Hand-over after the customer visit.

The customer sells outdoor camera gear online. It wants a folding quadcopter with a stabilised camera, for walkers and small film crews, that can also carry a small load and let it go in the air. Its margin goes on parcel damage and on owners who assemble things wrongly, so both count here.

What they need:
- Carries 0.5 kg of cargo with the camera fitted, and releases it on command. They will shape the cargo box to suit us.
- Hovers for 0.48 h (29 minutes) without camera or cargo.
- Folds by hand, without tools, into a bag pocket of 300 x 260 x 125 mm. The camera may travel beside it.
- At most 2.1 kg ready to fly, without camera and cargo.
- Battery of no more than 100 Wh, so that it may fly as cabin baggage. Their charger is for four-cell packs of 14.8 V. Owners change packs by hand.
- The camera looks from straight down to at least 25 degrees above the horizon, turns at least 80 degrees to each side, and stays level while the aircraft leans 35 degrees.
- Holds its position by itself, outdoors and low over the ground.
- A propeller must not go onto the wrong motor.
- Works from -10 to 40 °C, and takes hard landings on grass and gravel.
- Arrives whole after ordinary parcel handling.

They expect 10,000 a year. It is an upper-middle product: cost matters, but a return costs them more than a better part.

The work would go to a plastics moulder with an assembly line. He wants plain two-part moulds, with side slides only where nothing else will do. Assembly is by hand, with simple nests and a hand press.

**Design reasoning**

**Hover power sets the propellers, and the propellers set the arms**

The battery limit comes first. Four cells of 3.7 V and 6.7 Ah hold 99.2 Wh. To last 0.48 h, the aircraft may draw about 205 W in hover. At 1.89 kg, four propellers of 314 mm sweep 0.31 m², and ideal hover power is 18.5^1.5 / √(2 x 1.2 x 0.31) = 92 W. I need 45% from blade, motor and controller together, which is reasonable. Smaller propellers would need more than that.

The blades hang under the arms, so their tips must pass the lugs that carry the arms. A lug is 16 mm round its pivot and a tip reaches 157 mm, so an arm of 180 mm leaves 7 mm.

**Folding four long arms into a short body**

The pivots lie 226 mm apart along the body, and two 180 mm arms can't fold end to end between them. I weigh two ways out. Arms of 90 mm would fit, but allow only about 67 mm of blade, and hover power would rise by 157/67, to some 480 W. Folding the arms side by side at one height adds a 46 mm pod on each side and makes the package over 310 mm wide.

Instead the front arms lie 47 mm above the rear ones and fold over them. The motors hang in that height, which is needed anyway. The front propeller's cap then clears the folded rear tube by only 0.3 mm, a tight stack that the first mouldings must prove.

**What carries an arm**

I design each arm for 20 N of thrust. At full power the flight board holds the supply to 60 A, or 222 W a rotor. By the 2/3 power of the ratio to hover, that gives about 12 N each, 49 N in all. With a 0.18 kg camera and cargo the aircraft weighs 25 N.

The 20 N make 3.6 N m at the pivot. Two acetal bushes 21.5 mm apart take 167 N each. The hollow 12 mm shaft of 7075 aluminium sees about 25 MPa at its flange. The arm is an oval tube, 35 x 26 mm with 1.2 mm walls, in two shells of glass-filled nylon. Acting as one it would see about 5 MPa; the bosses at its six screws have to make it do so, as the seam tabs only keep the edges flush.

Left and right arms share a yoke, moulded open and closed by a welded plate into a box 12.5 mm deep. The rear yoke screws to the chassis, and the front one ties chassis and battery deck together.

For holding the arm open I consider a latch, but it is one more thing to forget or break. A spring of about 87 N presses two three-lobed cams together. On 35 degree ramps at 12.5 mm radius they hold 87 x 0.70 x 12.5 = 0.76 N m before friction. The motor's reaction tries to fold the arm, with 0.29 N m at its peak. A stop halts the open arm 3.25 degrees short of the detent's seat, so the ramps keep pressing out the play. At the top of the ramps the spring reaches 100 N, and they hold 0.88 N m. There is no positive lock, so at peak torque (0.88 - 0.29)/0.18 = 3.3 N sideways at the motor, before friction, can fold an arm. In flight that means a crash, so each arm needs a lock that catches by itself; it isn't in the model yet.

**Rotors that can't be swapped**

The motors are bought outrunners giving 0.16 N m continuously and 0.29 N m at peak. In plain hover a rotor takes 51 W at an estimated 4,100 rpm, at most 0.12 N m. Full power needs at least 15 A x 0.0147 = 0.22 N m, so it is for bursts.

Each blade swings on a 4 mm shoulder pin held on both sides. A threaded cap, right or left-handed, is captive in each propeller, so that propeller fits only a motor of its own hand. Two M2 screws carry the torque, and an owner needs a small screwdriver to change a propeller.

**Legs, camera and cargo under one belly**

With the lens straight down, the camera reaches 101 mm below the belly. The skids stand 122 mm below it, leaving 21 mm. That makes the aircraft 219 mm tall, so fixed legs are out. Each skid is a loop of unfilled nylon that can spring. The right one is 172 mm long and the left 150 mm, so the right folds round the left. A pull-out pin locks each front leg. The order is camera off, left skid, then right.

The camera hangs on four silicone dampers from a shoe that slides out forwards. Three hollow-shaft motors turn it. Even 100 g lying 10 mm off an axis needs only 0.01 N m, against 0.03 N m rated.

A servo swings an acetal hook across a slot in the belly. The belly carries the 5 N. Friction on both faces of the hook takes about 5 x 0.6 x 18 = 54 N mm, just under the servo's rated 60. The box's pull against the belly's ribs comes on top. The servo's peak of 180 leaves not quite 12 N for it, so the box must be shaped to pull less.

**Power, heat and sensing**

The pack slides in from the tail on rails, with two spring catches and a keyed plug. Its tail cover is part of the aircraft's outline. Supply runs through 14 AWG leads to a power board, then by a fuse and 18 AWG leads through each hollow pivot to a speed controller in the arm. In the pivot the leads twist with the fold instead of being pinched.

The radio has a finned sink, and a 25 mm fan blows outside air into it. A satellite receiver sits in the nose. An optical and ultrasonic sensor looks down from the belly. The compass sits 81 mm down the right skid's rear leg, away from the motor leads.

**Making it**

At 10,000 a year moulds pay. Body covers are PC-ABS with 1.2 mm walls; chassis, yokes and arms are glass-filled nylon. All but the shortest bosses and ribs have draft, and tall screw towers are cored from below. Notches in the body's rims lean 3 degrees, so that core and cavity shut there without slides. Only skids and skid brackets need slides, for their hinge and lock holes. Cams are metal injection moulded, pivot shafts and propeller caps turned. Yoke plates and battery lid are welded ultrasonically, so the moulder must be asked for a welder beside his nests and press. The camera's left shell is die cast, because it is also the camera's heat sink.

The arms are built first, with shaft, spring and cams held down by the hand press while the clip goes in. They are screwed to the yokes, and their plugs soldered on after threading. The chassis is filled mostly from above. Its top is held up while the leads are plugged in, for which the front leads have loops. Belly, dock, skids, propellers, camera and battery follow. For service, with the skids off, the deck screws come out through guides in the belly.

**Check against the brief**

The model below lacks three changes asked for here, lower weight or rotor losses, a lock for each arm and a pin for each rear leg; all hold up its release.

- Cargo 0.5 kg with camera: met on thrust, about twice the weight at full power; release to be tested. By weight^1.5, hover then takes about 325 W, so some 18 minutes. Each motor then gives up to 0.12 x 25/18.5 = 0.16 N m, its whole continuous rating, so its heat has to be measured too.
- Hover 0.48 h: missed; 99.2/205 gives 0.48 h on paper, with no reserve. That leaves 0.8 Wh, 14 seconds, to land on, so weight or rotor losses must fall; how far has to be worked out, and the time then tested.
- Folded size: met, 272 x 229 x 112 mm in a pocket of 300 x 260 x 125, with the blades parked close; the pods alone are 222 mm wide. No tool is needed: the cams give way at about 5 N at the motor, before friction, and the skid pins at 12 N or less.
- Mass: met, 1.89 kg of 2.1.
- Battery: met, 99.2 Wh of 100 and 14.8 V, changed by hand. Its plug has no balance contacts, so their charger is to be tested. The battery board balances the cells and stops charging when any is full, because an overcharged one could burn.
- Camera: the angles of view are met, with 90 degrees down, 35 up for the 25 asked and 90 to each side for the 80. With the camera facing ahead, staying level at 35 degrees of lean is met sideways, with 40, and nose-down, with 35; a pitch range that ended at 30 would do for the view, but miss this by 5. The upper stop lies 5 degrees further. Even there, and rolled, the lens ring rises only 29 mm above the pitch axis, and the screw heads under the yaw arm are 34 mm above it. Turned square to the side, the camera has a front skid leg in the picture. Facing ahead, it can catch the front propellers' tips in the top corners even when level, and more of them looking up. The customer has yet to say whether such pictures will do; if not, legs and propellers must move out of view.
- Holding position: to be tested.
- Propeller on the wrong motor: met by the threads.
- -10 to 40 °C: to be tested. I expect 60 A, if held, to overheat the battery board's copper, so full power must stay short. The flight board ends each burst in time to protect that copper and the cells beside it; how soon is to be tested before release.
- Hard landings: missed sideways; the rest is to be tested. The rear legs have no lock of their own, and I expect a rear foot to give about 10 mm for each newton pushed inward. A sideways touchdown could thus tip the aircraft, so each rear leg needs a pull-out pin too. The rear brackets' screws stand where its ear would go, and behind the right bracket the belly's flat ends, so the layout of brackets and screws has to be worked out anew. The pins spring back when let go, so it has to be tried whether one person can free both ends of a skid in turn.
- Parcel handling: to be tested, folded and with the camera packed separately.
- Cost: not costed.

design.py (build123d, millimetres) builds the pieces and their assembly, and ends with product, the parts list, where each made piece names the folder of its shop programs. Its other words: bodies: what moves as one, the first standing still; joins: how the copies of a body hold; joints: a tree, each at 0 in the pose drawn; stops: copies that meet at the end of a range; followers: pushed along until they touch; springs: their two ends; cables: drawn only; order: each copy with the way it comes from, and how far; show: about six seconds of the product at work; limbs: a latch, tab or flap that bends as part of its piece; yearly: how many are made in a year; spec: the ratings, loads, sizes and flows of such a product; drives: what moves each axis; tools: tool points with their payload; balances: it walks, flies, swims or balances. Part 1 of 5:

FILE: design.py
"""Folding camera quadcopter, 622 mm diagonal. The nose points to +y."""

import math
from functools import cache

from build123d import *


DRAFT = 0.8  # degrees, on bosses and walls
RIB_DRAFT = 0.5
DIE_DRAFT = 1  # on die castings
SHUT_OFF = 3  # degrees, on notches where cavity and core meet
GAP = 0.3  # round covers and between mouldings
WALL = 1.2  # covers
RIB = 1.0
CORNER_R, FLOOR_R, ROOT_R = 0.8, 1.2, 0.6  # inside a moulding: where its walls meet, round a shell's floor, and at the roots of ribs and bosses

# Thread-forming screws: thread, head, head height, pilot hole, clearance hole, boss
SMALL_D, SMALL_HEAD, SMALL_HEAD_H, SMALL_PILOT, SMALL_CLEAR, SMALL_BOSS = 2.2, 4.2, 1.8, 1.75, 2.5, 4.6
LARGE_D, LARGE_HEAD, LARGE_HEAD_H, LARGE_PILOT, LARGE_CLEAR, LARGE_BOSS = 2.9, 5.5, 2.4, 2.3, 3.3, 6
HEAD_ROOM = 0.7  # a counterbore over its screw's head
TOWER_WALL, TOWER_TOP = 1.1, 1.6
PILOT_DEPTH = 6.2

# Body. Its heights count from the seam between covers and chassis
PLAN = [(0, 129), (17, 128), (29, 126.3), (41, 123), (48, 119), (53, 112), (56, 101), (57, 80), (57, 46), (56.5, 8),
        (55.5, -27), (54, -51), (52, -75), (49, -102), (46, -113), (41, -119), (29, -126), (17, -130.5), (0, -132.5)]
HALF_WIDTH, NOSE_Y, TAIL_Y = max(x for x, y in PLAN), PLAN[0][1], PLAN[-1][1]
DOME_H, CROWN_Y, WIDEST_Y = 49, 10, 58
DOME_FULL = {"up": 2.4, "side": 2.6, "nose": 3.6, "tail": 3}  # 2 is an ellipse, more is fuller
FLOOR_Z, BELLY_Z = -34.5, -48.2
TUB_ROWS = [(0, 0, 0, 0), (-12, 0.7, 2, 0.7), (-24, 2.1, 5.6, 1.8), (FLOOR_Z, 4, 10, 3.2)]  # z, drawn in at side, nose, tail
BELLY_ROWS = [TUB_ROWS[-1], (-41, 5.6, 13.6, 4.6), (-45.5, 7.3, 17, 6.2), (BELLY_Z, 9.3, 20.5, 8.3)]
NOSE_SEAM, TAIL_SEAM, SEAM_R = 82, -81.5, 560
FLOOR_TOP, BELLY_TOP, DECK_Z = FLOOR_Z + WALL, BELLY_Z + WALL, -WALL

# Screws and ways through the body, on its right side
COVER_SCREWS, COVER_BOSS_Z = [(44, 45), (42, -45)], 22
NOSE_SCREW, NOSE_BOSS_Z = (20, 88), 32
DECK_SCREWS, DECK_BOSS_H = [(43, 28), (41.5, -58)], 10.5
WALL_RIBS_Y, WALL_RIB_X = (60, 18, -38, -72), 47
TAIL_RIB_X, TAIL_RIB_Y = 22, -119
GATE_RELIEF, GUSSET_H = (0.4, 16, 1.6), 15
HOLD_RIB_X, HOLD_RIBS_Y = 22, (-72, -25, 22, 72)
DECK_INSET, DECK_LIP_H = WALL + 0.45, 2.5
DECK_WINDOWS, DECK_WINDOW = [(14, -58), (14, -18), (14, 22)], (20, 32)
LEAD_WINDOW_Y, LEAD_WINDOW = 86, (26, 12)
FLOOR_WINDOWS = [(0, 66, 30, 34), (0, 29, 24, 10), (-20, -8, 22, 30), (0, -82, 36, 8)]  # x, y, size
BELLY_VENTS_Y, BELLY_VENT, BELLY_VENT_PITCH, BELLY_VENT_COUNT = 8, (2, 14), 5, 9
SWAY_RIB_X, SWAY_RIB_Y, SWAY_RIB_H = 30, (-40, 8), 3
SHELF_X, SHELF_Y = 53, -109
COMPASS_WAY, COMPASS_WAY_D, PLUG_WAY_D = (20, -90), 5, 12
SERVICE_D = 6.2

# Arms
CORNERS = {"front right": (1, 1), "front left": (-1, 1), "rear left": (-1, -1), "rear right": (1, -1)}
PIVOT_X, PIVOT_Y = 80, 113
ARM_L, ARM_ANGLE = 180, 30
FOLD = 117.5
ARM_WALL = 1.2
TUBE_W, TUBE_H = 35, 26
DRUM_R, SHOULDER_R = 23, 3  # knuckle and pod
KNUCKLE_TOP, POD_TOP, DRUM_LOW = 20, 16.5, -13.5
WELL_R, WELL_Z, WELL_FLOOR = 18.5, 7, 2  # the recess under each cap, and the underside and thickness of its deck
KNUCKLE_FLOOR = 1.8
VENT_D, VENT_PITCH, VENT_COUNT = 1.5, 4, 7
VENT_ROWS = [(122, 10), (124, 12.7), (122, 15)]
SHELL_SCREWS, SHELL_SPIGOT, SHELL_PILOT_TOP = [(-1.5, 18.2), (60, 12.6), (153.5, 12.6)], 2, 6.5
SHELL_TABS_X, SHELL_TAB = (36, 84, 108), (8, 2.5)
LEAD_Z, CLAMP_X, CLAMP, CLAMP_CORNER, CLAMP_SLOT, CLAMP_RIBS_Z = 4.7, 46, (12, 23.6, 3), 3, (5.8, 1.8), (8, -6)
WIRE_SLOT_X, WIRE_SLOT_W = (10.8, 17.5), 8
POD_MOUTH_R = 21.3
CAP_R, CAP_SKIRT, CAP_PROUD = WELL_R - GAP, 2.5, 1.2
CAP_LEG_W, CAP_LEG_T, CAP_SHOULDER, CAP_BARB, CAP_BARB_H = 6, 1.0, 1.5, 0.55, 2.1
CAP_HOOK_Z, CAP_BARB_Z, CAP_BARB_LAND = WELL_Z + 0.08, WELL_Z - CAP_BARB, 0.4
PIVOT_CAP_FACE_R, POD_CAP_FACE_R = 16.5, 14
PIVOT_CAP_LEGS, POD_CAP_LEGS = (60, 180, 300), (0, 120, 240)

# Arm pivot, heights from the arm's middle
SHAFT_D, SHAFT_BORE, SHAFT_FLAT, SHAFT_TOP, SHAFT_PLAY = 12, 7.1, 5.2, 15, 0.06
FLANGE_D, FLANGE_T, FLANGE_SCREW_R, FLANGE_SCREW_ANGLES = 28.5, 4, 10.5, (60, 180, 300)
BUSH_OD, BUSH_L, BUSH_FLANGE_D, BUSH_FLANGE_T, BUSH_GRIP = 14, 6, 20, 1, 0.04
LUG_TOP = DRUM_LOW - BUSH_FLANGE_T
HUB_TUBE_D, HUB_TUBE_TOP, KEY_W, KEY_R, KEY_LEAD_IN = 17, 3.4, 2.6, 10.2, 1
CAM_R, CAM_LOBE_R, CAM_T, CAM_RISE, CAM_RAMP, CAM_LOBES, CAM_CHAMFER = 14, 11, 1.6, 2.2, 35, 3, 0.3
FIXED_CAM_Z = 3.8
CAM_OVERRUN = 3.25  # degrees, more than the play of keys and flat: the ramps press the open arm against its stop
SHAFT_ANGLE = 180 / CAM_LOBES - CAM_OVERRUN  # from the open arm to the shaft's flat
CAM_PRELOAD = CAM_R * math.sin(math.radians(CAM_OVERRUN)) * math.tan(math.radians(CAM_RAMP))
SLIDING_CAM_Z = FIXED_CAM_Z - CAM_RISE - CAM_PRELOAD - CAM_T
CLIP_Z, CLIP_GROOVE_D, CLIP_OD, CLIP_T = FIXED_CAM_Z + CAM_T, 10, 20, 1.2  # DIN 6799 10
SPRING_OD, SPRING_WIRE, SPRING_COILS, SPRING_FREE = 25.4, 2, 1.5, 21.7
SPRING_Z = DRUM_LOW + KNUCKLE_FLOOR
SPRING_L = SLIDING_CAM_Z - SPRING_Z
STOP_W, STOP_R, STOP_H, STOP_ARC, STOP_PAD_D, STOP_PAD_T = 4, 18.5, 4.2, 10, 8.6, 3.4
STOP_ANGLE = ARM_ANGLE - FOLD / 2 + 180

# Yoke, from the middle of its top face, +y away from the body's middle
LUG_R, LUG_OUTER_ANGLE, LUG_INNER_ANGLE = 16, 9, 30
YOKE_H, YOKE_WALL, YOKE_COVER_T = 11.3, 1.6, 1.2
YOKE_ROOT_R = 0.5  # half the room between the outer bosses and the wall
YOKE_WAIST, YOKE_WAIST_R, YOKE_ROOTS_X = [(24, -18), (28, 4)], 8, (44, 36)
YOKE_SCREWS = [(42, -30), (20, -6)]
YOKE_WAY, YOKE_WAY_D = (33, -21), 8.5
FRONT_LUG_Z, REAR_LUG_Z = YOKE_H + YOKE_COVER_T, FLOOR_Z

# Rotor motor, from its mounting face
MOTOR_D, MOTOR_H, MOTOR_BASE_D, MOTOR_BASE_H = 40.6, 26, 33, 4
STATOR_D, STATOR_H, STATOR_Z, STATOR_BORE, STATOR_SLOTS, MAGNETS = 35, 10, 9, 12, 12, 14
MOTOR_SCREWS = [(9.5, 0), (-9.5, 0), (0, 12.5), (0, -12.5)]  # M3 at 19 and 25
MOTOR_SHAFT_D, STUD_D, STUD_L = 4, 6, 12
BEARING_OD, BEARING_W, BEARING_Z = 9, 4, (1.5, 17)  # 684

# Propeller
ROTOR_ANGLE = 87.5  # the blades' line to the arm
PIN_R, PIN_D, PIN_HEAD_D, PIN_HEAD_H, PIN_THREAD_D, PIN_THREAD_L = 14, 4, 6.5, 1.8, 2.5, 3.4
ROOT_D, ROOT_T, ROOT_FLARE, WASHER_D, WASHER_T = 11, 4, 9, 8, 0.5
WAVE_WASHER, WAVE_GAP = (4.3, 8), 0.7  # free it is 1 high, and gives about 45 N/mm
BLADE_EDGE, BLADE_CAMBER, BLADE_FOLD = 0.8, 0.04, 100
HUB_PLAN, HUB_T, HUB_PLATE_T, HUB_SCREW_R, HUB_BORE = [(26, 0, 5), (0, 12.6, 3.4)], 4.5, 2, 8.6, 10.1
HUB_BOSS_D = 2 * PIN_R * math.sin(math.radians(BLADE_FOLD + ROOT_FLARE)) - ROOT_D - 0.1  # the folded blade's root lies against it
HUB_H, HUB_SCREW_SINK = HUB_T + WASHER_T + ROOT_T + WAVE_GAP, 0.7
PIN_NUT_AF, PIN_NUT_HEX_H, PIN_NUT_H, PIN_NUT_Z = 5, 2, 2.75, -2.8  # ISO 10511 M2.5
NUT_D, NUT_H, NUT_STEM_D, NUT_STEM_L = 12.5, 3, 10, 6.5
NUT_RING_WIRE, NUT_GROOVE_D, NUT_GROOVE_W, NUT_GROOVE_Z, NUT_RING_ROOM = 0.8, 9.2, 1, 2.3, (11.3, 1.6)  # DIN 7993 A10
BLADE_ROWS = [  # radius, leading edge, trailing edge, pitch angle, thickness
    (16.5, 4.2, -3.8, 0, 3.6), (22, 6.5, -2.6, 4, 3.4), (29, 9.7, -2.9, 16, 3), (38, 12.6, -4.6, 22, 2.6), (49, 14.5, -7.2, 20.5, 2.3),
    (63, 15.5, -8.9, 16, 2.1), (80, 15.8, -9.8, 13, 1.9), (99, 14.8, -9.8, 10.5, 1.7), (118, 12.7, -8.8, 8.8, 1.5), (134, 10, -7.5, 7.7, 1.35),
    (147, 6.6, -5.6, 7, 1.2), (157, 2.8, -3.3, 6.6, 1)]

# Skids
SKID_X, SKID_Y, SKID_Z = 44, -9, -55.5  # hinge
SKID_LEG, SKID_SPLAY = 125, 25
RIGHT_SKID_L, LEFT_SKID_L = 172, 150
SKID_BAR, SKID_RUNNER, SKID_T, SKID_WALL, SKID_DRAFT = 10, 9, 7, 1.7, 1.5
SKID_FOOT, SKID_RAMP, SKID_STEP, SKID_ARCH = 27, 16, 7, 10
SKID_ROOT, SKID_TAPER, SKID_SOLID = 6.5, (12, 70), 11  # the outboard face at the hub, where along the leg it falls, and where the channel begins
SKID_HUB_R, SKID_PIN_D, SKID_PIN_L = 7, 5, 20
LEG_BRACES, RUNNER_BRACES, BRACE_T = 12, 20, 1.2  # diagonal ribs in the channel
BRACE_NOTCH = (2, 2.2)  # width and depth, for the compass' lead
BRACKET_L, BRACKET_X, BRACKET_T, BRACKET_EAR = {1: 22, -1: 13}, (-12, 13), 2.5, 10  # at the front (1) and rear (-1)
BRACKET_SCREW_X, BRACKET_SCREWS_Y, BRACKET_CHEEK = -9, {1: (13, 18.5), -1: (-3.3, -9.7)}, 3
BRACKET_SEAT, SKID_STOP = BELLY_Z - SKID_Z, (7, 10)  # where along the leg its stop bears
PLUNGER_D, PLUNGER_L, PLUNGER_PIN_D, PLUNGER_STROKE, PLUNGER_HEX, PLUNGER_KNOB = 6, 10.5, 4, 4, (6, 4), (10, 8)
LOCK_R, LOCK_ANGLE, LOCK_PLAY = 6.8, 200, 0.1  # from the hinge to the plunger
SKID_FOLD = 90 + SKID_SPLAY

# Battery but for its tail cover, button and lights
CELL, CELL_Y, CELLS = (64, 130, 7), -23, 4
CASE_Z, CASE_TOP, CASE_X, CASE_Y, CASE_WALL = 0.3, 33, 34, (-90.2, 55.5), 1.5
CELL_Z = CASE_Z + WALL
RAIL_H, RAIL_Y, RUNNER_X = 8, -74, 28
CATCH_PATH = [(41, -107), (41, -99.5), (48.3, -96), (49.1, -86), (42.5, -82.5), (42.5, -68)]
CATCH_T, CATCH_H, CATCH_BARB, CATCH_Y, CATCH_SWING = 2.6, 10, 2.2, -74.5, 3.5
TAIL_FLOOR_Y, TAIL_SCREW, TAIL_FRAME_Y = -104, (17, -101), -86
ANCHOR_X, ANCHOR_T = 29, (1.2, 2.6)
BUTTON_Y, BUTTON_D, BUTTON_DISH_D, BUTTON_DISH, BUTTON_COLLAR_Z, BUTTON_TRAVEL = -98, 12, 17, 1.2, 27, 0.25
BUTTON_FLANGE_Z = BUTTON_COLLAR_Z - 0.4  # free play, so that the cover never holds the switch down
LIGHTS_Y, LIGHT_PITCH, LIGHT_D, LIGHTS = -114, 7, 2.4, 4
GUIDE, GUIDE_Z, GUIDE_FOOT_X = (31, 3.6, 1.2), 20, 14.2
CELL_FOAM, CELL_FOAM_X = (12, 120, 5), 22  # the lid squeezes it by 30 %; the cells can swell 9 % into it
CELL_SPACER_W, THERMISTOR, THERMISTOR_AT = 16, (3.6, 25, 0.5), (6, 0)
SWITCH_W, SWITCH_BODY_H, SWITCH_H = 6, 3.5, 5
PLUG, PLUG_Z, PLUG_PITCH, PLUG_PIN_HOLE, PLUG_LEAD_IN = (16, 16, 8), 25, 7.2, 4.4, 0.6  # XT60 size
PLUG_FLANGE, PLUG_PLAY, KEEPER_T = (21, 1.5), 0.1, 1.3
SOCKET_Y, SOCKET_SCREW, SOCKET_WALL, SOCKET_EAR_T = (57, 74), (14, 68), 1.3, 2
SOCKET_Z = PLUG_Z - PLUG[2] / 2 - SOCKET_WALL

# Boards: length, width, thickness; where they sit; holes and wire pads from their middles
BOARD_HOLE = 2.4
ESC, ESC_AT, ESC_HOLES = (54, 23, 1.2), (118, 0, 4), [(-23.5, 0), (23.5, 0)]
ESC_PADS = {"plus": (-23.5, 7.5), "signal": (-18.2, 0), "minus": (-23.5, -7.5)}
ESC_PHASES = [(0, 0), (8.2, 0), (16.4, 0)]
POWER, POWER_AT, POWER_HOLES = (74, 56, 1.6), (0, 68, -26), [(x, y) for x in (-19, 19) for y in (-16, 23)]
XT30, XT60 = (10.2, 5.2, 13, 5, 1.7), (16, 8, 16, PLUG_PITCH, 2.8)  # width, height and length of the board's half, pitch and hole of its pins
XT_PIN_BACK, XT_DEPTH, XT_GRIP = 1.5, 6, 8  # from the pins to the back; how far a lead's plug goes in, and stands out
XT_WALL, XT_TIGHT = 0.7, 0.02
XT_PLUS = {XT30: 1, XT60: -1}  # the side of plus along x, in the standard sockets XT30PW-M and XT60PW-M that face aft
POWER_IN, POWER_OUT_X, POWER_OUT_Y = (0, 24), 29.5, {1: 24.5, -1: -14.5}  # the sockets' pins; all face aft
THROTTLE_X, THROTTLE_Y, THROTTLE_H = 19.5, {1: 14.5, -1: -8.5}, 4.2
POWER_SOCKETS = {"flight": -12, "gimbal": -1.5, "radio": 6, "servo": 13, "fan": 19.8}
FLIGHT, FLIGHT_AT, FLIGHT_HOLES = (62, 44, 1.0), (-21.5, -8, -10), [(x, y) for x in (-21.5, 26) for y in (-17, 17)]
FLIGHT_FRONT = {"front light": -13.5, "satellite": -5.5, "gimbal": 3, "power": 14.5}
FLIGHT_REAR = {"rear light": -13.5, "compass": -5.5, "ground sensor": 3.5, "radio": 14}
GROMMET_HOLE, GROMMET_BORE, GROMMET_D, GROMMET_LIP, GROMMET_SQUEEZE = 4, 3, 6.5, 1.2, 0.2
USB_NOTCH = (13, 11.5)
BAROMETER_AT, FOAM, FOAM_CORNER = (-12, -8), (7, 7, 4), 1
BMS, BMS_Y, BMS_Z = (62, 26, 1.6), 48.6, 16
BMS_TAB_X, BMS_LINK_X = 20, -11
BUTTON_BOARD_Y, BUTTON_BOARD_X, BUTTON_BOARD_Z, BUTTON_BOARD_T = (-91, -107, -118), (21, 14), 17.5, 1
LAMP, LAMP_BOARD, LAMP_Y = (26, 9, 10), (22, 7, 1), {1: 127.6, -1: 131.6}  # lens: width, depth, height

# Bought modules
RADIO, RADIO_Y, RADIO_HOLES, RADIO_CAN = (42, 34, 1.2), -52, [(-18, 14), (18, -14)], (30, 24, 3)  # it lies with its can down
PAD_T, PAD_GAP = 1.5, 1.2
SINK, SINK_BASE, SINK_FIN, SINK_PITCH, SINK_FINS, SINK_SCREW_X = (44, 22, 10), 1.6, 1, 4, 9, 19.5
FAN_W, FAN_T, FAN_PITCH, FAN_HOLE, FAN_BORE, FAN_HUB, FAN_STRUT, FAN_BLADES = 25, 10, 20, 2.8, 22.6, 14, (3.4, 1.8), 7
DUCT_TOP, GRILLE, GRILLE_PITCH = -28.5, (3, 10.5), 4.2  # slots: width, and the radius that they fill
SINK_Z = DUCT_TOP + GAP + SINK[2]
RADIO_Z = SINK_Z + PAD_GAP + RADIO_CAN[2]
ANTENNA, ANTENNA_PLACES = (36, 7, 0.4), [((44, -8), 90), ((0, -116), 0)]
COMPASS, COMPASS_ALONG = (6, 16, 3), 81  # in the right skid's rear leg, far from the motors' leads
GNSS, GNSS_Y, SHIELD, SHIELD_CORNER = (25, 25, 7), 107, (34, 24, 0.3), 2
SENSOR, SENSOR_AT, SENSOR_SCREW_X, SONAR_X, SONAR_D, FLOW_D = (60, 18, 1), (0, -75.5, -40.5), 27, 15, 10, 7
SEAT_HOLE, SEAT_D, SEAT_LIP, SEAT_PANEL = 14, 18, 2, 1.5

# Cargo latch: 13 g servo, shaft down
SERVO_AT = (18, -16, -30)
SERVO_L, SERVO_W, SERVO_EARS, SERVO_EAR_T, SERVO_HOLES, SERVO_UP, SERVO_DOWN, SERVO_AXIS = 22.8, 12.2, 32.3, 2.5, 27.8, 6.8, 15.9, 6.1
SERVO_BOSS_D, SERVO_BOSS_H, SPLINE_D, SPLINE_H, SPLINE_TEETH = 11.6, 4, 4.8, 3, 21
SERVO_MID, SERVO_POST_L = SERVO_AXIS - SERVO_L / 2, 7.6
HOOK_R, HOOK_W, HOOK_T, HOOK_SWING, CARGO_SLOT = 18, 3.5, 2.5, 70, (13, 4)

# Gimbal, from the yaw axis at the belly's underside
GIMBAL_Y = 68
DOCK_X, DOCK_Y, DOCK_T, DOCK_SLOT, DOCK_CHANNEL_X, DOCK_LIP_X = 31.6, (-46, 34), 3.5, 1.8, 25.5, 23
DOCK_SCREWS = [(28.7, -38), (28.7, 26)]
SHOE_Y, SHOE_Z, SHOE_T, SHOE_TRAVEL = 34, -6.9, 1.4, 85
SHOE_BEND = SHOE_T / 2
SHOE_WEB_X = DOCK_LIP_X - GAP - SHOE_BEND  # the bend under each flange clears the dock's lip
TONGUE_W, TONGUE_Y, TONGUE_BARB_Y, TONGUE_BARB, TONGUE_SWING = 10, (13, 43), 29, 1, 5.5
CONTACTS, CONTACTS_Z = (20, 6, 5.1), SHOE_Z + SHOE_T  # 14 sprung contacts in two rows, 2.54 pitch
DAMPER_AT, DAMPER_D, DAMPER_NECK, DAMPER_HEAD, DAMPER_L = (15, 26.5), 11, 6, 8.6, 11.2
BASE_Z = SHOE_Z - DAMPER_L - SHOE_T
BASE, BASE_H, BASE_SCREW_X, LID_SEAT_T = (46, 40), 8.8, 17.5, 1.1
STOP_PIN_D, STOP_PIN_L, STOP_PIN_R, STOP_OVERRUN = 2.5, {"yaw": 16, "roll": 20, "pitch": 16}, 16.5, 5  # each stop lies so many degrees past its range
YAW_LUG, YAW_LUG_Y, PITCH_LUG, PITCH_PIN_ANGLE = (4.4, 4, 3.5), 4.7, (3, 3.5), 14
GIMBAL_RANGES = {"yaw": [-90, 90], "roll": [-40, 40], "pitch": [-90, 35]}  # 35 up keeps the camera level when the aircraft leans nose-down
SHAFT_BUSH_L, SHAFT_BUSH_FLANGE = 1.7, (10, 0.8)
GIMBAL_BOARD, GIMBAL_BOARD_Z, GIMBAL_WAY_D = (42, 36, 1), BASE_Z + 4.4, 5
DOCK_LEAD_AT, YAW_LEAD_AT, YAW_LEAD_SLOT = (0, -15), (0, 16.8), (9, 3)
GIMBAL_SOCKETS, GIMBAL_SOCKET_Y = {"pitch": -10, "camera": 0, "roll": 10}, 12  # their mouths
TORQUER_D, TORQUER_H, TORQUER_BORE, TORQUER_SPIGOT, TORQUER_BASE_H = 28, 14, 5, 8, 3.5
STATOR_SCREW_R, ROTOR_SCREW_R, M2_CLEAR = 9.5, 7.5, 2.2
ELBOW_T, ELBOW_W, ELBOW_BEND, ELBOW_DRAFT, ELBOW_WAY_D, ELBOW_WAY = 3, 13, 8, DIE_DRAFT, 4.1, 19
YAW_Z = BASE_Z - TORQUER_H
ROLL_Z, ROLL_Y, PITCH_X = -72, -30, 30
CAMERA, CAMERA_R, HOOD_D, HOOD_L = (42, 36, 36), 10, 23, 27
CAMERA_X = PITCH_X - TORQUER_H - CAMERA[0] / 2
CAMERA_SCREWS, CAMERA_FLOOR = [(-9.8, 10.5), (-9.8, -10.5)], 2
LENS_D, IMAGER, IMAGER_Y, CRADLE_GAP = 16, (28, 26, 9), 1, 0.75
CARD_SLOT, CARD_DISH, HEAT_WALL, CAMERA_PAD = (12, 1.6), (22, 14), (24, 1.6), (12, 22, PAD_T)  # micro-SD card, 11 x 1
GYRO, GYRO_Y, GYRO_SOCKET_Y, GYRO_PADS_AT = (27, 11, 1), -8.8, -0.5, (-4.5, -5)
RING_D, RING_L, RING_LIP, GLASS_D, GLASS_T = 25.5, 7, 2, 22, 1

SEAM_Z = (-SKID_Z + (SKID_LEG - SKID_T / 2 * math.tan(math.radians(SKID_DRAFT))) * math.cos(math.radians(SKID_SPLAY))
          + SKID_T / 2 * math.sin(math.radians(SKID_SPLAY)))
UPWARD = (Align.CENTER, Align.CENTER, Align.MIN)
DOWNWARD = (Align.CENTER, Align.CENTER, Align.MAX)


# ---------------------------------------------------------------- features that many pieces share

def lean(height, draft=DRAFT):
    return abs(height) * math.tan(math.radians(draft))


def polar(radius, angle):
    return radius * math.cos(math.radians(angle)), radius * math.sin(math.radians(angle))


def both_sides(*places):
    return [(side * x, y) for x, y in places for side in (1, -1)]


def outline(*corners):
    """A sketch through corners (x, y) or (x, y, radius)."""
    area = sum(a[0] * b[1] - b[0] * a[1] for a, b in zip(corners, corners[1:] + corners[:1]))
    with BuildSketch() as flat:
        Polygon(*[corner[:2] for corner in corners[::1 if area > 0 else -1]], align=None)
        for x, y, *radius in corners:
            if radius:
                fillet(flat.vertices().sort_by_distance((x, y, 0))[0], radius[0])
    return flat.sketch


def panel(x0, x1, y0, y1, radius=0):
    return outline(*[(x, y, radius) if radius else (x, y) for x, y in ((x0, y0), (x1, y0), (x1, y1), (x0, y1))])


def centred(length, width, radius=0):
    return panel(-length / 2, length / 2, -width / 2, width / 2, radius)


def turned(*corners):
    """A solid of revolution about Z through corners (r, z) or (r, z, radius)."""
    with BuildPart() as solid:
        with BuildSketch(Plane.XZ):
            add(outline(*corners))
        revolve(axis=Axis.Z)
    return solid.part


def peg(d, root, tip, draft=DRAFT):
    """A boss or core pin along Z that is d across at its tip and grows toward its root."""
    return turned((0, root), (d / 2 + lean(tip - root, draft), root), (d / 2, tip), (0, tip))


def footed_peg(d, root, tip, draft=DRAFT):
    """A boss with its root rounded, for a flat floor on which it stands close to others."""
    r, under = d / 2 + lean(tip - root, draft), root - math.copysign(0.3, tip - root)
    return turned((0, under), (r + ROOT_R + 0.1, under), (r + ROOT_R + 0.1, root), (r, root, ROOT_R), (d / 2, tip), (0, tip))


def pilot(d, mouth, floor):
    """A deep hole for a thread-forming screw, d across at half its depth."""
    return peg(d - lean(floor - mouth, DRAFT), mouth, floor)


def prism(flat, root, tip, draft=0):
    """The sketch at height root, drawn in by the draft on its way to height tip."""
    with BuildPart() as solid:
        extrude(flat, amount=abs(tip - root), taper=draft)
        if tip < root:
            mirror(about=Plane.XY, mode=Mode.REPLACE)
    return solid.part.moved(Pos(0, 0, root))


def tapered(flat, root, tip, draft):
    """Like prism, for a sketch with tight inside corners."""
    rim = flat.face().outer_wire()
    return Solid.make_loft([rim.moved(Pos(0, 0, root)), rim.offset_2d(-lean(tip - root, draft), Kind.INTERSECTION).moved(Pos(0, 0, tip))], ruled=True)


def rib(a, b, root, tip, thickness=RIB, draft=RIB_DRAFT):
    """A drafted rib from a to b in plan, with that thickness at its tip."""
    way = Vector(*b) - Vector(*a)
    flat = centred(way.length, thickness + 2 * lean(tip - root, draft))
    return prism(flat, root, tip, draft).moved(Location(Vector(*a) + way / 2, math.degrees(math.atan2(way.Y, way.X))))


def bent_rib(path, root, tip, thickness=RIB):
    """A drafted rib with round ends and bends, along a path in plan."""
    half = thickness / 2 + lean(tip - root, RIB_DRAFT)
    with BuildSketch() as flat:
        with BuildLine():
            FilletPolyline(*path, radius=half + CORNER_R)
            offset(amount=half)
        make_face()
    return prism(flat.sketch if flat.face().normal_at().Z > 0 else Sketch([-flat.face()]), root, tip, RIB_DRAFT)


def inside_edges(part, where=lambda middle: True):
    """The edges at which two faces meet in a sharp inside corner, chosen by their middles."""
    first, edges = {}, []
    for face in part.faces():
        for edge in face.edges():
            middle = edge @ 0.5
            if where(middle):
                normal = face.normal_at(middle)
                if edge in first and normal.cross(first[edge]).dot(edge % 0.5) < -0.3:
                    edges.append(edge)
                first[edge] = normal
    return edges


def tower(head, root, tip):
    """A hollow tower that brings a screw's head close under the piece that it holds."""
    return peg(head + HEAD_ROOM + 2 * TOWER_WALL, root, tip, RIB_DRAFT)


def tower_bore(head, clear, root, tip):
    seat, r = tip - TOWER_TOP, (head + HEAD_ROOM) / 2
    return turned((0, root), (r + lean(seat - root, RIB_DRAFT), root), (r, seat), (clear / 2, seat), (clear / 2, tip + 0.5), (0, tip + 0.5))


def post_bore(root, tip):
    """The pilot hole of a tall post, cored out from below."""
    step, r = tip - PILOT_DEPTH, SMALL_PILOT / 2
    return turned((0, root), (r + 0.5 + lean(step - root), root), (r + 0.5, step), (r, step), (r, tip + 0.5), (0, tip + 0.5))


def board(size, holes=(), hole=BOARD_HOLE, radius=1.5):
    with BuildPart() as bare:
        with BuildSketch():
            RectangleRounded(size[0], size[1], radius)
            for place in holes:
                with Locations(place):
                    Circle(hole / 2, mode=Mode.SUBTRACT)
        extrude(amount=size[2])
    return bare.part


def shifted(at, places):
    return [(at[0] + x, at[1] + y) for x, y in places]


# ---------------------------------------------------------------- the body's skin

def ring(z, side, nose, tail):
    """The body's outline at height z, drawn in by so much at the sides, the nose and the tail."""
    run = [0]
    for a, b in zip(PLAN, PLAN[1:]):
        run.append(run[-1] + math.dist(a, b))
    across = 1 - side / HALF_WIDTH
    along = {True: 1 - nose / (NOSE_Y - CROWN_Y), False: 1 - tail / (CROWN_Y - TAIL_Y)}
    halves = []
    for hand in (across, -across):
        points = [Vector(hand * x, CROWN_Y + (y - CROWN_Y) * along[y > CROWN_Y], z) for x, y in PLAN]
        halves.append(Edge.make_spline(points, [Vector(hand, 0, 0), Vector(-hand, 0, 0)], parameters=run, scale=False))
    return Wire(halves)


def deck_plan(inset):
    return Face(ring(0, inset, inset, inset))


@cache
def dome(wall=0):
    """All that lies under the three top covers; with a wall, the room inside them, which runs past the seam."""
    rings = [ring(-2 * wall, wall - 0.07 * wall, wall - 0.07 * wall, wall - 0.07 * wall)] if wall else [ring(0, 0, 0, 0)]
    for angle in (7, 16, 26, 36, 46, 55, 63, 70, 76, 81, 84.5, 87, 88.5):
        rise = math.sin(math.radians(angle)) ** (2 / DOME_FULL["up"])
        keep = lambda way: math.cos(math.radians(angle)) ** (2 / DOME_FULL[way]) * (1 - 0.03 * rise)
        reach = {"side": HALF_WIDTH, "nose": NOSE_Y - CROWN_Y, "tail": CROWN_Y - TAIL_Y}
        rings.append(ring((DOME_H - wall) * rise, *[full - (full - wall) * keep(way) for way, full in reach.items()]))
    return Solid.make_loft(rings)


def dish(rows, wall, corner=0):
    """A flat-bottomed body through rows; with a wall, the room inside it, which runs past its rim and may have a round corner at its floor."""
    rings = []
    for k, (z, *insets) in enumerate(rows):
        above, below = rows[max(k - 1, 0)], rows[min(k + 1, len(rows) - 1)]
        slopes = [(b - a) / (above[0] - below[0]) for a, b in zip(above[1:], below[1:])]
        lift = wall if k in (0, len(rows) - 1) else 0
        rings.append(ring(z + lift, *[inset + wall * math.hypot(1, slope) - lift * slope for inset, slope in zip(insets, slopes)]))
    body = Solid.make_loft(rings)
    return body.fillet(corner, body.edges().group_by(Axis.Z)[0]) if corner else body


@cache
def tub(wall=0, corner=0):
    return dish(TUB_ROWS, wall, corner)


@cache
def belly(wall=0, corner=0):
    return dish(BELLY_ROWS, wall, corner)


def behind_seam(y, gap):
    """All that lies on the middle cover's side of the curved seam through y."""
    return Solid.make_cylinder(SEAM_R + gap, 3 * DOME_H, Plane((0, y - math.copysign(SEAM_R, y), -DOME_H), x_dir=(1, 0, 0), z_dir=(0, 0, 1)))


def lug_plan(grow=0):
    """The yoke's outline: two lugs whose edges run tangent off a round about each pivot."""
    half_angle = (LUG_INNER_ANGLE - LUG_OUTER_ANGLE) / 2
    apex, = shifted((PIVOT_X, 0), [polar(LUG_R / math.sin(math.radians(half_angle)), LUG_OUTER_ANGLE + half_angle)])
    edge = lambda x, angle: (x, apex[1] + (x - apex[0]) * math.tan(math.radians(angle)))
    inner = edge(YOKE_ROOTS_X[0], LUG_INNER_ANGLE)
    right = [(*YOKE_WAIST[0], YOKE_WAIST_R), (YOKE_ROOTS_X[1], inner[1], 3), (*inner, 3), (*apex, LUG_R), (*edge(YOKE_ROOTS_X[1], LUG_OUTER_ANGLE), 3), (*YOKE_WAIST[1], 3)]
    with BuildSketch() as flat:
        add(outline(*right, *[(-x, y, radius) for x, y, radius in reversed(right)]))
        if grow:
            offset(amount=grow)
    return flat.sketch


def lug_block(grow, root, tip, draft=DRAFT):
    """The yoke's outline, grown so much at height root and drafted from there to height tip."""
    ends = [lug_plan(size).face().outer_wire().moved(Pos(0, 0, z)) for size, z in ((grow, root), (grow - lean(tip - root, draft), tip))]
    return Solid.make_loft(ends, ruled=True)


def yoke_place(end):
    """Where the front (1) or rear (-1) yoke lies in the body."""
    return Location((0, end * PIVOT_Y, FRONT_LUG_Z if end > 0 else REAR_LUG_Z), 0 if end > 0 else 180)


def on_yoke(end, *places):
    return both_sides(*[(x, end * (PIVOT_Y + y)) for x, y in places])


def bracket_place(side, end):
    """A skid bracket in the body. The right skid's brackets stand outside its legs, the left skid's inside, so that the loops can nest."""
    reach = RIGHT_SKID_L / 2 + GAP if side > 0 else LEFT_SKID_L / 2 - SKID_BAR - GAP
    return Location((side * SKID_X, SKID_Y + end * reach, SKID_Z), 0 if side > 0 else 180)


def bracket_screws(side, end):
    return [tuple((bracket_place(side, end) * Pos(BRACKET_SCREW_X, y)).position)[:2] for y in BRACKET_SCREWS_Y[end]]


DOCK_HOLES = both_sides(*shifted((0, GIMBAL_Y), DOCK_SCREWS))
HANGING_BOSSES = [*DOCK_HOLES, *bracket_screws(1, 1), *bracket_screws(-1, 1), *bracket_screws(-1, -1)]
YOKE_PILOTS = both_sides(*[(x, -y - PIVOT_Y) for x, y in bracket_screws(1, -1)])
TAIL_BELLY_SCREW = (-bracket_screws(1, -1)[1][0], bracket_screws(1, -1)[1][1])
CHASSIS_TOWERS = [*both_sides(*DECK_SCREWS), *on_yoke(1, *YOKE_SCREWS)]
FLIGHT_POSTS, FLIGHT_POST_Z = shifted(FLIGHT_AT, FLIGHT_HOLES), FLIGHT_AT[2] - GROMMET_LIP
SINK_POSTS, RADIO_POSTS = both_sides((SINK_SCREW_X, RADIO_Y)), shifted((0, RADIO_Y), RADIO_HOLES)
FAN_SCREWS = shifted((0, RADIO_Y), [(way * FAN_PITCH / 2, way * FAN_PITCH / 2) for way in (1, -1)])
SERVO_SCREWS = [(SERVO_AT[0], SERVO_AT[1] + SERVO_MID + way * SERVO_HOLES / 2) for way in (1, -1)]
TALL_POSTS = [(FLIGHT_POSTS, FLIGHT_POST_Z), (SINK_POSTS, SINK_Z - SINK_BASE), (RADIO_POSTS, RADIO_Z)]
REAR_PAD_Z = FLOOR_Z + 3.5


# ---------------------------------------------------------------- body

def make_middle_cover():
    hold_z = CASE_TOP + WALL + GAP
    with BuildPart() as inside:
        with Locations(*both_sides(*COVER_SCREWS)):
            add(peg(SMALL_BOSS, DOME_H, COVER_BOSS_Z))
        for side in (1, -1):  # these ribs hold the battery down
            add(rib((side * HOLD_RIB_X, HOLD_RIBS_Y[0] - 4), (side * HOLD_RIB_X, HOLD_RIBS_Y[-1] + 4), DOME_H, hold_z, 0.9))
        for y in HOLD_RIBS_Y:
            add(rib((-HOLD_RIB_X, y), (HOLD_RIB_X, y), DOME_H, hold_z + 5, 0.9))
        add(dome(WALL / 2), mode=Mode.INTERSECT)
    with BuildPart() as cover:
        add(dome())
        add(dome(WALL), mode=Mode.SUBTRACT)
        add(behind_seam(NOSE_SEAM, -GAP / 2), mode=Mode.INTERSECT)
        add(behind_seam(TAIL_SEAM, -GAP / 2), mode=Mode.INTERSECT)
        add(inside.part)
        fillet(inside_edges(cover.part, lambda at: at.Z > hold_z + 5.1 or abs(at.X) > HOLD_RIB_X + 1), ROOT_R)
        with Locations(*[(x, y, COVER_BOSS_Z) for x, y in both_sides(*COVER_SCREWS)]):
            Cylinder(SMALL_PILOT / 2, PILOT_DEPTH, align=UPWARD, mode=Mode.SUBTRACT)
    return cover.part


def lug_notch(end):
    """The way for a yoke's lugs through the nose cover or the belly."""
    if end > 0:
        beside = [prism(panel(side * (YOKE_ROOTS_X[1] - 1.6), side * (HALF_WIDTH + 1.5), -45.5, 20), -FRONT_LUG_Z - 1, GAP, SHUT_OFF) for side in (1, -1)]  # these leave no feather edge
        return (lug_block(GAP + lean(FRONT_LUG_Z, SHUT_OFF), -FRONT_LUG_Z - 1, GAP, SHUT_OFF) + beside).moved(yoke_place(1))
    return lug_block(GAP + lean(FRONT_LUG_Z + 1, SHUT_OFF), 1, -FRONT_LUG_Z, SHUT_OFF).moved(yoke_place(-1))


def make_nose_cover():
    with BuildPart() as inside:
        with Locations(*both_sides(NOSE_SCREW)):
            add(peg(SMALL_BOSS, DOME_H, NOSE_BOSS_Z))
        add(dome(WALL / 2), mode=Mode.INTERSECT)
    with BuildPart() as cover:
        add(dome())
        add(dome(WALL), mode=Mode.SUBTRACT)
        add(behind_seam(NOSE_SEAM, GAP / 2), mode=Mode.SUBTRACT)
        add(inside.part)
        add(lug_notch(1), mode=Mode.SUBTRACT)
        with Locations(*[(x, y, NOSE_BOSS_Z) for x, y in both_sides(NOSE_SCREW)]):
            Cylinder(SMALL_PILOT / 2, PILOT_DEPTH, align=UPWARD, mode=Mode.SUBTRACT)
    return cover.part


def rim_notches():
    """Open to the chassis' rim: the two status lenses and the USB socket."""
    with BuildPart() as notches:
        for end, y in LAMP_Y.items():
            with Locations((0, end * y)):
                add(prism(centred(LAMP[0] + 0.35, LAMP[1] + 1), 0.1, -LAMP[2], SHUT_OFF))
        with Locations((-HALF_WIDTH, FLIGHT_AT[1])):
            add(prism(centred(10, USB_NOTCH[0]), 0.1, -USB_NOTCH[1], SHUT_OFF))
    return notches.part


def chassis_bores():
    """All that the chassis' mould forms from below."""
    with BuildPart() as bores:
        with Locations(*CHASSIS_TOWERS):
            add(tower_bore(LARGE_HEAD, LARGE_CLEAR, FLOOR_Z - 1, DECK_Z))
        for places, top in TALL_POSTS:
            with Locations(*places):
                add(post_bore(FLOOR_Z - 1, top))
    return bores.part


def make_chassis():
    short_posts = [(place, POWER_AT[2]) for place in shifted(POWER_AT, POWER_HOLES)] + [(place, DUCT_TOP) for place in FAN_SCREWS]
    root, ear_z = FLOOR_TOP - 0.3, SERVO_AT[2] - SERVO_EAR_T
    with BuildPart() as ribs:  # they stiffen the wall and carry the deck's edge
        for x, y in both_sides(*[(WALL_RIB_X, y) for y in WALL_RIBS_Y]):
            add(rib((x - math.copysign(3 if y < -50 else 0, x), y), (math.copysign(HALF_WIDTH + 1, x), y), root, DECK_Z, 0.9))
        for x, y in both_sides((TAIL_RIB_X, TAIL_RIB_Y)):
            add(rib((x, y), (x, TAIL_Y), root, DECK_Z, 0.9))
        for x, y in on_yoke(1, YOKE_SCREWS[0]):  # these lead the front arms' thrust from the towers into the wall
            add(rib((x, y), (math.copysign(HALF_WIDTH + 1, x), y), root, DECK_Z, 0.9))
        for x, y in on_yoke(1, YOKE_SCREWS[1]):
            add(rib((x, y), (x, NOSE_Y + 1), root, DECK_Z, 0.9))
        add(tub(WALL / 2), mode=Mode.INTERSECT)
    with BuildPart() as chassis:
        add(tub())
        add(tub(WALL, FLOOR_R), mode=Mode.SUBTRACT)
        add(ribs.part)
        with Locations(*CHASSIS_TOWERS):
            add(tower(LARGE_HEAD, root, DECK_Z))
        with Locations(*on_yoke(-1, *YOKE_SCREWS)):
            add(peg(LARGE_BOSS, root, REAR_PAD_Z))
        for places, top in TALL_POSTS:
            with Locations(*places):
                add(peg(SMALL_BOSS + 0.4, root, top))
        with Locations((0, RADIO_Y)):  # this duct leads the fan's air into the radio's fins
            add(peg(FAN_BORE + 2 * RIB + 0.2, root, DUCT_TOP))
            add(peg(FAN_BORE, DUCT_TOP, FLOOR_Z), mode=Mode.SUBTRACT)
        for place, top in short_posts + [(place, ear_z) for place in SERVO_SCREWS]:
            with Locations(place):
                add(peg(SMALL_BOSS, root, top))
        with Locations(*SERVO_SCREWS):
            add(peg(SMALL_BOSS, FLOOR_Z + 0.3, ear_z - SERVO_POST_L))
        fillet(inside_edges(chassis.part, lambda at: at.Z < DECK_Z - 0.1), ROOT_R)
        with Locations(*HANGING_BOSSES):
            add(footed_peg(SMALL_BOSS, FLOOR_Z, BELLY_TOP))
        add(rim_notches(), mode=Mode.SUBTRACT)
        with Locations((WALL - HALF_WIDTH, WIDEST_Y)):  # room for the deck's gate scar
            add(prism(centred(2 * GATE_RELIEF[0], GATE_RELIEF[1]), 0.1, -GATE_RELIEF[2], DRAFT), mode=Mode.SUBTRACT)
        for x, y, length, width in FLOOR_WINDOWS:
            with Locations((x, y)):
                add(prism(centred(length, width, 3), FLOOR_Z - 1, FLOOR_TOP + 1), mode=Mode.SUBTRACT)
        with Locations((SERVO_AT[0], SERVO_AT[1] + SERVO_MID)):
            add(prism(centred(SERVO_W + 0.5, SERVO_L + 0.5), ear_z + 1, ear_z - SERVO_POST_L - 1), mode=Mode.SUBTRACT)
        add(chassis_bores(), mode=Mode.SUBTRACT)
        for places, d in ((HANGING_BOSSES + SERVO_SCREWS + [place for place, top in short_posts], SMALL_PILOT),
                          (on_yoke(-1, *YOKE_SCREWS), LARGE_CLEAR), (on_yoke(-1, YOKE_WAY), PLUG_WAY_D)):
            with Locations(*[(x, y, BELLY_Z) for x, y in places]):
                Cylinder(d / 2, -BELLY_Z / 2, align=UPWARD, mode=Mode.SUBTRACT)
    return chassis.part


def service_ways():
    with BuildPart() as ways:
        with Locations(*CHASSIS_TOWERS):
            add(peg(SERVICE_D, FLOOR_Z, BELLY_Z, RIB_DRAFT))
    return ways.part


def make_belly_shell():
    sensor_bosses = both_sides((SENSOR_SCREW_X, SENSOR_AT[1]))
    sonars = both_sides((SONAR_X, SENSOR_AT[1]))
    with BuildPart() as guides:  # with the skids off, the deck's screws come out through these, and the top lifts on its leads' loops
        with Locations(*CHASSIS_TOWERS):
            add(peg(SERVICE_D + 2 * RIB + 0.3, BELLY_Z, FLOOR_Z - GAP, RIB_DRAFT))
        add(belly(WALL / 2), mode=Mode.INTERSECT)
    with BuildPart() as shell:
        add(belly())
        add(belly(WALL, FLOOR_R), mode=Mode.SUBTRACT)
        add(guides.part)
        for x, _ in both_sides((SWAY_RIB_X, 0)):  # the cargo box is drawn up against these, so that it can't swing
            add(rib(*[(x, y) for y in SWAY_RIB_Y], BELLY_Z, BELLY_Z - SWAY_RIB_H))
        with Locations((0, RADIO_Y)):  # this collar lets the fan draw only outside air
            add(peg(2 * (GRILLE[1] + GAP + RIB), BELLY_TOP, FLOOR_Z - FAN_T - GAP, 0))
            add(peg(2 * (GRILLE[1] + GAP), FLOOR_Z - FAN_T, BELLY_TOP, 0), mode=Mode.SUBTRACT)
        with Locations(*sensor_bosses):
            add(peg(SMALL_BOSS, BELLY_TOP - 0.3, SENSOR_AT[2]))
        fillet(inside_edges(shell.part), ROOT_R)
        add(service_ways(), mode=Mode.SUBTRACT)
        add(lug_notch(-1), mode=Mode.SUBTRACT)
        with BuildSketch(Plane.XY.offset(BELLY_Z)):  # this shelf carries the rear skid brackets' landing load up into the yoke
            add(lug_plan().moved(Location((0, -PIVOT_Y), 180)))
            add(panel(-SHELF_X, SHELF_X, SHELF_Y, 0, 3), mode=Mode.INTERSECT)
        extrude(amount=WALL)
        with Locations(*[(x, y, BELLY_TOP - 0.3) for x, y in sonars]):
            Cylinder(SEAT_D / 2 + 0.5, SEAT_PANEL - WALL + 0.3, align=UPWARD)
        with Locations(*[(x, y, SENSOR_AT[2]) for x, y in sensor_bosses]):
            Cylinder(SMALL_PILOT / 2, PILOT_DEPTH + 0.2, align=DOWNWARD, mode=Mode.SUBTRACT)
        with BuildSketch(Plane.XY.offset(BELLY_Z - 1)):
            with Locations(*HANGING_BOSSES, *bracket_screws(1, -1), TAIL_BELLY_SCREW):
                Circle(SMALL_CLEAR / 2)
            with Locations(*sonars):
                Circle(SEAT_HOLE / 2)
            with Locations(SENSOR_AT[:2]):
                Circle(FLOW_D / 2 + GAP)
            with Locations((0, BELLY_VENTS_Y)), GridLocations(BELLY_VENT_PITCH, 0, BELLY_VENT_COUNT, 1):  # the cooling air's outlet
                SlotOverall(BELLY_VENT[1], BELLY_VENT[0], rotation=90)
            for x in [k * GRILLE_PITCH for k in range(-2, 3)]:  # and its inlet
                with Locations((x, RADIO_Y)):
                    SlotCenterToCenter(2 * math.sqrt((GRILLE[1] - GRILLE[0] / 2) ** 2 - x ** 2), GRILLE[0], rotation=90)
            with Locations(COMPASS_WAY):
                Circle(COMPASS_WAY_D / 2)
            with Locations((SERVO_AT[0] - HOOK_R, SERVO_AT[1])):  # the cargo box's eye comes up through this slot
                RectangleRounded(*CARGO_SLOT, 1)
            with Locations((0, GIMBAL_Y - SHOE_Y - CONTACTS[1] / 2)):  # the dock's socket passes through on its leads
                RectangleRounded(CONTACTS[0] + 2, CONTACTS[1] + 1, 1)
            with Locations((0, GIMBAL_Y + TONGUE_BARB_Y - 1.5)):
                Rectangle(TONGUE_W + 1, 3.8)
        extrude(amount=4, mode=Mode.SUBTRACT)
    return shell.part


def deck_bores():
    """All that the deck's mould forms from below."""
    with BuildPart() as bores:
        for places, top in ((COVER_SCREWS, COVER_BOSS_Z), ([NOSE_SCREW], NOSE_BOSS_Z)):
            with Locations(*both_sides(*places)):
                add(tower_bore(SMALL_HEAD, SMALL_CLEAR, DECK_Z - 1, top))
        with Locations(*both_sides(SOCKET_SCREW)):
            add(post_bore(DECK_Z - 1, SOCKET_Z))
    return bores.part

def make_battery_deck():
    catch_x, rail_x, stop_y = CATCH_PATH[-1][0] + CATCH_T / 2 + 0.8, CASE_X + GAP + RIB / 2, CASE_Y[1] + 0.7
    with BuildPart() as room:  # it leaves a lip, which sets the covers flush with the chassis
        extrude(deck_plan(DECK_INSET + RIB), amount=DECK_LIP_H, dir=(0, 0, 1))
        add(prism(panel(-HALF_WIDTH, HALF_WIDTH, TAIL_Y, RAIL_Y + 10), 0, DECK_LIP_H))
        add(lug_notch(1))
        split(bisect_by=Plane.XY)
    with BuildPart() as deck:
        extrude(deck_plan(DECK_INSET).moved(Pos(0, 0, DECK_Z)), amount=DECK_LIP_H - DECK_Z, dir=(0, 0, 1))
        add(room.part, mode=Mode.SUBTRACT)
        for side in (1, -1):
            path = [(rail_x, RAIL_Y + RIB / 2), (rail_x, stop_y), (CASE_X - 10, stop_y), SOCKET_SCREW]  # a rail, the battery's stop, and a brace for the socket's post
            add(bent_rib([(side * x, y) for x, y in path], 0, RAIL_H))
            add(prism(panel(side * RUNNER_X - 1.5, side * RUNNER_X + 1.5, TAIL_FLOOR_Y - 12, CASE_Y[1] - 2), 0, CASE_Z, 60))
            add(rib((side * catch_x, CATCH_Y - 1.4), (side * (catch_x + 4.5), CATCH_Y - 1.4), 0, RAIL_H, 2.4))  # the catches hook in ahead of these
            add(rib(*[(side * x, y) for x, y in (SOCKET_SCREW, NOSE_SCREW)], 0, GUSSET_H, WALL))  # these brace the socket's posts against the plug's push
        for places, top in ((COVER_SCREWS, COVER_BOSS_Z), ([NOSE_SCREW], NOSE_BOSS_Z)):
            with Locations(*both_sides(*places)):
                add(tower(SMALL_HEAD, 0, top))
        with Locations(*both_sides(*DECK_SCREWS)):
            add(peg(LARGE_BOSS, 0, DECK_BOSS_H))
        with Locations(*both_sides(SOCKET_SCREW)):
            add(peg(SMALL_BOSS + 0.4, 0, SOCKET_Z))
        within_lip = deck_plan(DECK_INSET + RIB - 0.1)
        fillet(inside_edges(deck.part, lambda at: within_lip.is_inside((at.X, at.Y, 0))), ROOT_R)
        add(deck_bores(), mode=Mode.SUBTRACT)
        with BuildSketch(Plane.XY.offset(DECK_Z)):
            for places, d in ((both_sides(*DECK_SCREWS), LARGE_PILOT), (on_yoke(1, *YOKE_SCREWS), LARGE_CLEAR), (on_yoke(1, YOKE_WAY), PLUG_WAY_D)):
                with Locations(*places):
                    Circle(d / 2)
            with Locations(*both_sides(*DECK_WINDOWS)):
                RectangleRounded(*DECK_WINDOW, 4)
            with Locations((0, LEAD_WINDOW_Y)):
                RectangleRounded(*LEAD_WINDOW, 3)
        extrude(amount=DECK_BOSS_H - DECK_Z, mode=Mode.SUBTRACT)
    return deck.part


def flange_screws():
    """On the yoke, in the detents' directions, clear of the wires."""
    return both_sides(*shifted((PIVOT_X, 0), [polar(FLANGE_SCREW_R, ARM_ANGLE - SHAFT_ANGLE + angle) for angle in FLANGE_SCREW_ANGLES]))


def flange_seats():
    with BuildPart() as seats:
        with Locations(*both_sides((PIVOT_X, 0))):
            add(peg(FLANGE_D + GAP, 0.5, -FLANGE_T, RIB_DRAFT))
        fillet(seats.edges().group_by(Axis.Z)[0], YOKE_ROOT_R)
    return seats.part


def stop_sketch(middle, arc, width):
    """A piece of the ring about the pivot on which the arm's stop runs, with round ends."""
    with BuildSketch() as flat:
        with BuildLine() as path:
            CenterArc((0, 0), STOP_R, middle - arc / 2, arc)
        SlotArc(path.edges()[0], width)
    return flat.sketch


def make_yoke():
    stop_x, stop_y = shifted((PIVOT_X, 0), [polar(STOP_R, STOP_ANGLE)])[0]
    with BuildPart() as inside:
        with Locations(*both_sides((PIVOT_X, 0))):
            add(peg(2 * LUG_R - 1, -0.5, -FLANGE_T - YOKE_WALL))
        for places, d in ((flange_screws(), 5.4), (both_sides(*YOKE_SCREWS), LARGE_BOSS), (YOKE_PILOTS, SMALL_BOSS)):
            with Locations(*places):
                add(peg(d, -0.5, -YOKE_H))
        add(rib(*both_sides(YOKE_SCREWS[1]), -0.5, -YOKE_H, YOKE_WALL))
        for x, y in both_sides(YOKE_SCREWS[1]):  # a spar from lug to lug, and a rib beside each wire channel
            side = math.copysign(1, x)
            add(rib((x, y), (side * (PIVOT_X - 9), 5), -0.5, -YOKE_H, YOKE_WALL))
            add(rib((side * YOKE_SCREWS[0][0], YOKE_SCREWS[0][1]), (side * PIVOT_X, -FLANGE_SCREW_R), -0.5, -YOKE_H, YOKE_WALL))
            ends = shifted((stop_x, stop_y), [polar(reach, STOP_ANGLE - 90) for reach in (-6.9, 4.7)])  # a rib under the arm's stop
            add(rib(*[(side * a, b) for a, b in ends], -0.5, -YOKE_H, YOKE_WALL))
    with BuildPart() as yoke:
        add(lug_block(0, -YOKE_H, 0))
        add(lug_block(-YOKE_WALL, -YOKE_H, -YOKE_WALL), mode=Mode.SUBTRACT)
        add(inside.part)
        fillet(inside_edges(yoke.part), YOKE_ROOT_R)
        with Locations(*both_sides((stop_x, stop_y))):
            add(peg(STOP_PAD_D, -0.5, -STOP_PAD_T))
        add(flange_seats(), mode=Mode.SUBTRACT)
        for side in (1, -1):  # each stop runs in its knuckle's slot and ends the swing
            with Locations((side * PIVOT_X, 0)):
                add(prism(stop_sketch(90 + side * (STOP_ANGLE - 90), STOP_ARC, STOP_W), 0, STOP_H, RIB_DRAFT))
        for places, d in ((flange_screws(), 2.9), (both_sides(*YOKE_SCREWS), LARGE_PILOT), (YOKE_PILOTS, SMALL_PILOT)):
            with Locations(*places):
                add(pilot(d, -YOKE_H, 0), mode=Mode.SUBTRACT)
        with BuildSketch():
            for places, d in ((both_sides(YOKE_WAY), YOKE_WAY_D), (both_sides((PIVOT_X, 0)), SHAFT_D)):
                with Locations(*places):
                    Circle(d / 2)
        extrude(amount=-YOKE_H, mode=Mode.SUBTRACT)
    return yoke.part


def make_yoke_cover():
    """Welded on, it closes the yoke to a box. The hole under each pivot is for threading the arm's leads."""
    with BuildPart() as cover:
        with BuildSketch():
            add(lug_plan())
            for places, d in ((flange_screws(), 2.8), (both_sides(*YOKE_SCREWS), LARGE_CLEAR), (YOKE_PILOTS, SMALL_CLEAR), (both_sides(YOKE_WAY, (PIVOT_X, 0)), YOKE_WAY_D)):
                with Locations(*places):
                    Circle(d / 2, mode=Mode.SUBTRACT)
        extrude(amount=-YOKE_COVER_T)
    return cover.part


def lens_pockets():
    """The room for the lights, open to the back, and the slots for their board."""
    half, depth, floor = LAMP_BOARD[0] / 2, LAMP[1], WALL - LAMP[2]
    with BuildPart() as pockets:
        add(tapered(outline((1 - half, -depth - 1), (half - 1, -depth - 1), (half - 1, -2.2), (0, -0.9, 70), (1 - half, -2.2)), DECK_Z, floor, SHUT_OFF))
        add(prism(panel(-half - 0.2, half + 0.2, 1.3 - depth, 1.7 + LAMP_BOARD[2] - depth), DECK_Z, floor, DRAFT))
    return pockets.part


def make_status_lens():
    """A clear box that drops into a notch of the chassis' rim; its face is at y = 0."""
    half, depth, height = LAMP[0] / 2, *LAMP[1:]
    with BuildPart() as lens:
        add(tapered(outline((-half, -depth), (half, -depth), (half, -0.9), (0, 0.8, 90), (-half, -0.9)), DECK_Z - 0.1, -height, SHUT_OFF))
        add(lens_pockets(), mode=Mode.SUBTRACT)
    return lens.part


def make_light_board():
    return board(LAMP_BOARD, radius=0.5)


POWER_OUTS = [(side * POWER_OUT_X, POWER_OUT_Y[end]) for side, end in CORNERS.values()]


def make_power_board():
    with BuildPart() as bare:
        add(board(POWER, POWER_HOLES))
        for places, (*_, pitch, hole) in (([POWER_IN], XT60), (POWER_OUTS, XT30)):
            with Locations(*places), GridLocations(pitch, 0, 2, 1):
                Hole(hole / 2)
    return bare.part


def make_flight_board():
    return board(FLIGHT, FLIGHT_HOLES, GROMMET_HOLE)


def make_barometer_foam():
    return board(FOAM, radius=FOAM_CORNER)


def make_satellite_shield():
    return board(SHIELD, radius=SHIELD_CORNER)


def sink_profile():
    width, _, height = SINK
    corners = [(-width / 2, SINK_BASE), (-width / 2, 0), (width / 2, 0), (width / 2, SINK_BASE)]
    for k in range(SINK_FINS):
        x = ((SINK_FINS - 1) / 2 - k) * SINK_PITCH
        corners += [(x + SINK_FIN / 2, SINK_BASE), (x + SINK_FIN / 2, height), (x - SINK_FIN / 2, height), (x - SINK_FIN / 2, SINK_BASE)]
    return corners


def make_heat_sink():
    with BuildPart() as sink:
        with BuildSketch(Plane.XZ):
            add(outline(*sink_profile()))
        extrude(amount=SINK[1] / 2, both=True)
        with Locations(*both_sides((SINK_SCREW_X, 0))):
            Hole(SMALL_CLEAR / 2)
    return sink.part


def spline_sketch(grow=0):
    """The servo's 21-tooth spline."""
    return outline(*[polar(SPLINE_D / 2 - 0.25 * (k % 2) + grow, k * 180 / SPLINE_TEETH) for k in range(2 * SPLINE_TEETH)])


HOOK_Z, HOOK_FLOOR = BELLY_TOP + 0.15, 1.2
SPLINE_TIP = SERVO_AT[2] - SERVO_UP - SERVO_BOSS_H - SPLINE_H - HOOK_Z


def make_latch_hook():
    """Its prong lies across the cargo slot, just over the belly's floor, which takes the load."""
    with BuildPart() as hook:
        with BuildSketch():
            with BuildLine() as prong:
                CenterArc((0, 0), HOOK_R, 155, 75)
            SlotArc(prong.edges()[0], HOOK_W)
            with Locations(Location(polar(HOOK_R / 2, 230), 230)):
                SlotCenterToCenter(HOOK_R, HOOK_W + 2)
        extrude(amount=HOOK_T)
        add(peg(SPLINE_D + 3.6, 0, SPLINE_TIP + SPLINE_H - 0.5))
        add(prism(spline_sketch(0.03), SPLINE_TIP, SPLINE_TIP + SPLINE_H).moved(Rot(0, 0, 90)), mode=Mode.SUBTRACT)
        Cylinder(2.3, SPLINE_TIP - HOOK_FLOOR, align=UPWARD, mode=Mode.SUBTRACT)
        Hole(M2_CLEAR / 2)
    return hook.part


# ---------------------------------------------------------------- arms, from the pivot's axis and the plane between their shells

DECK_TOP = WELL_Z + WELL_FLOOR
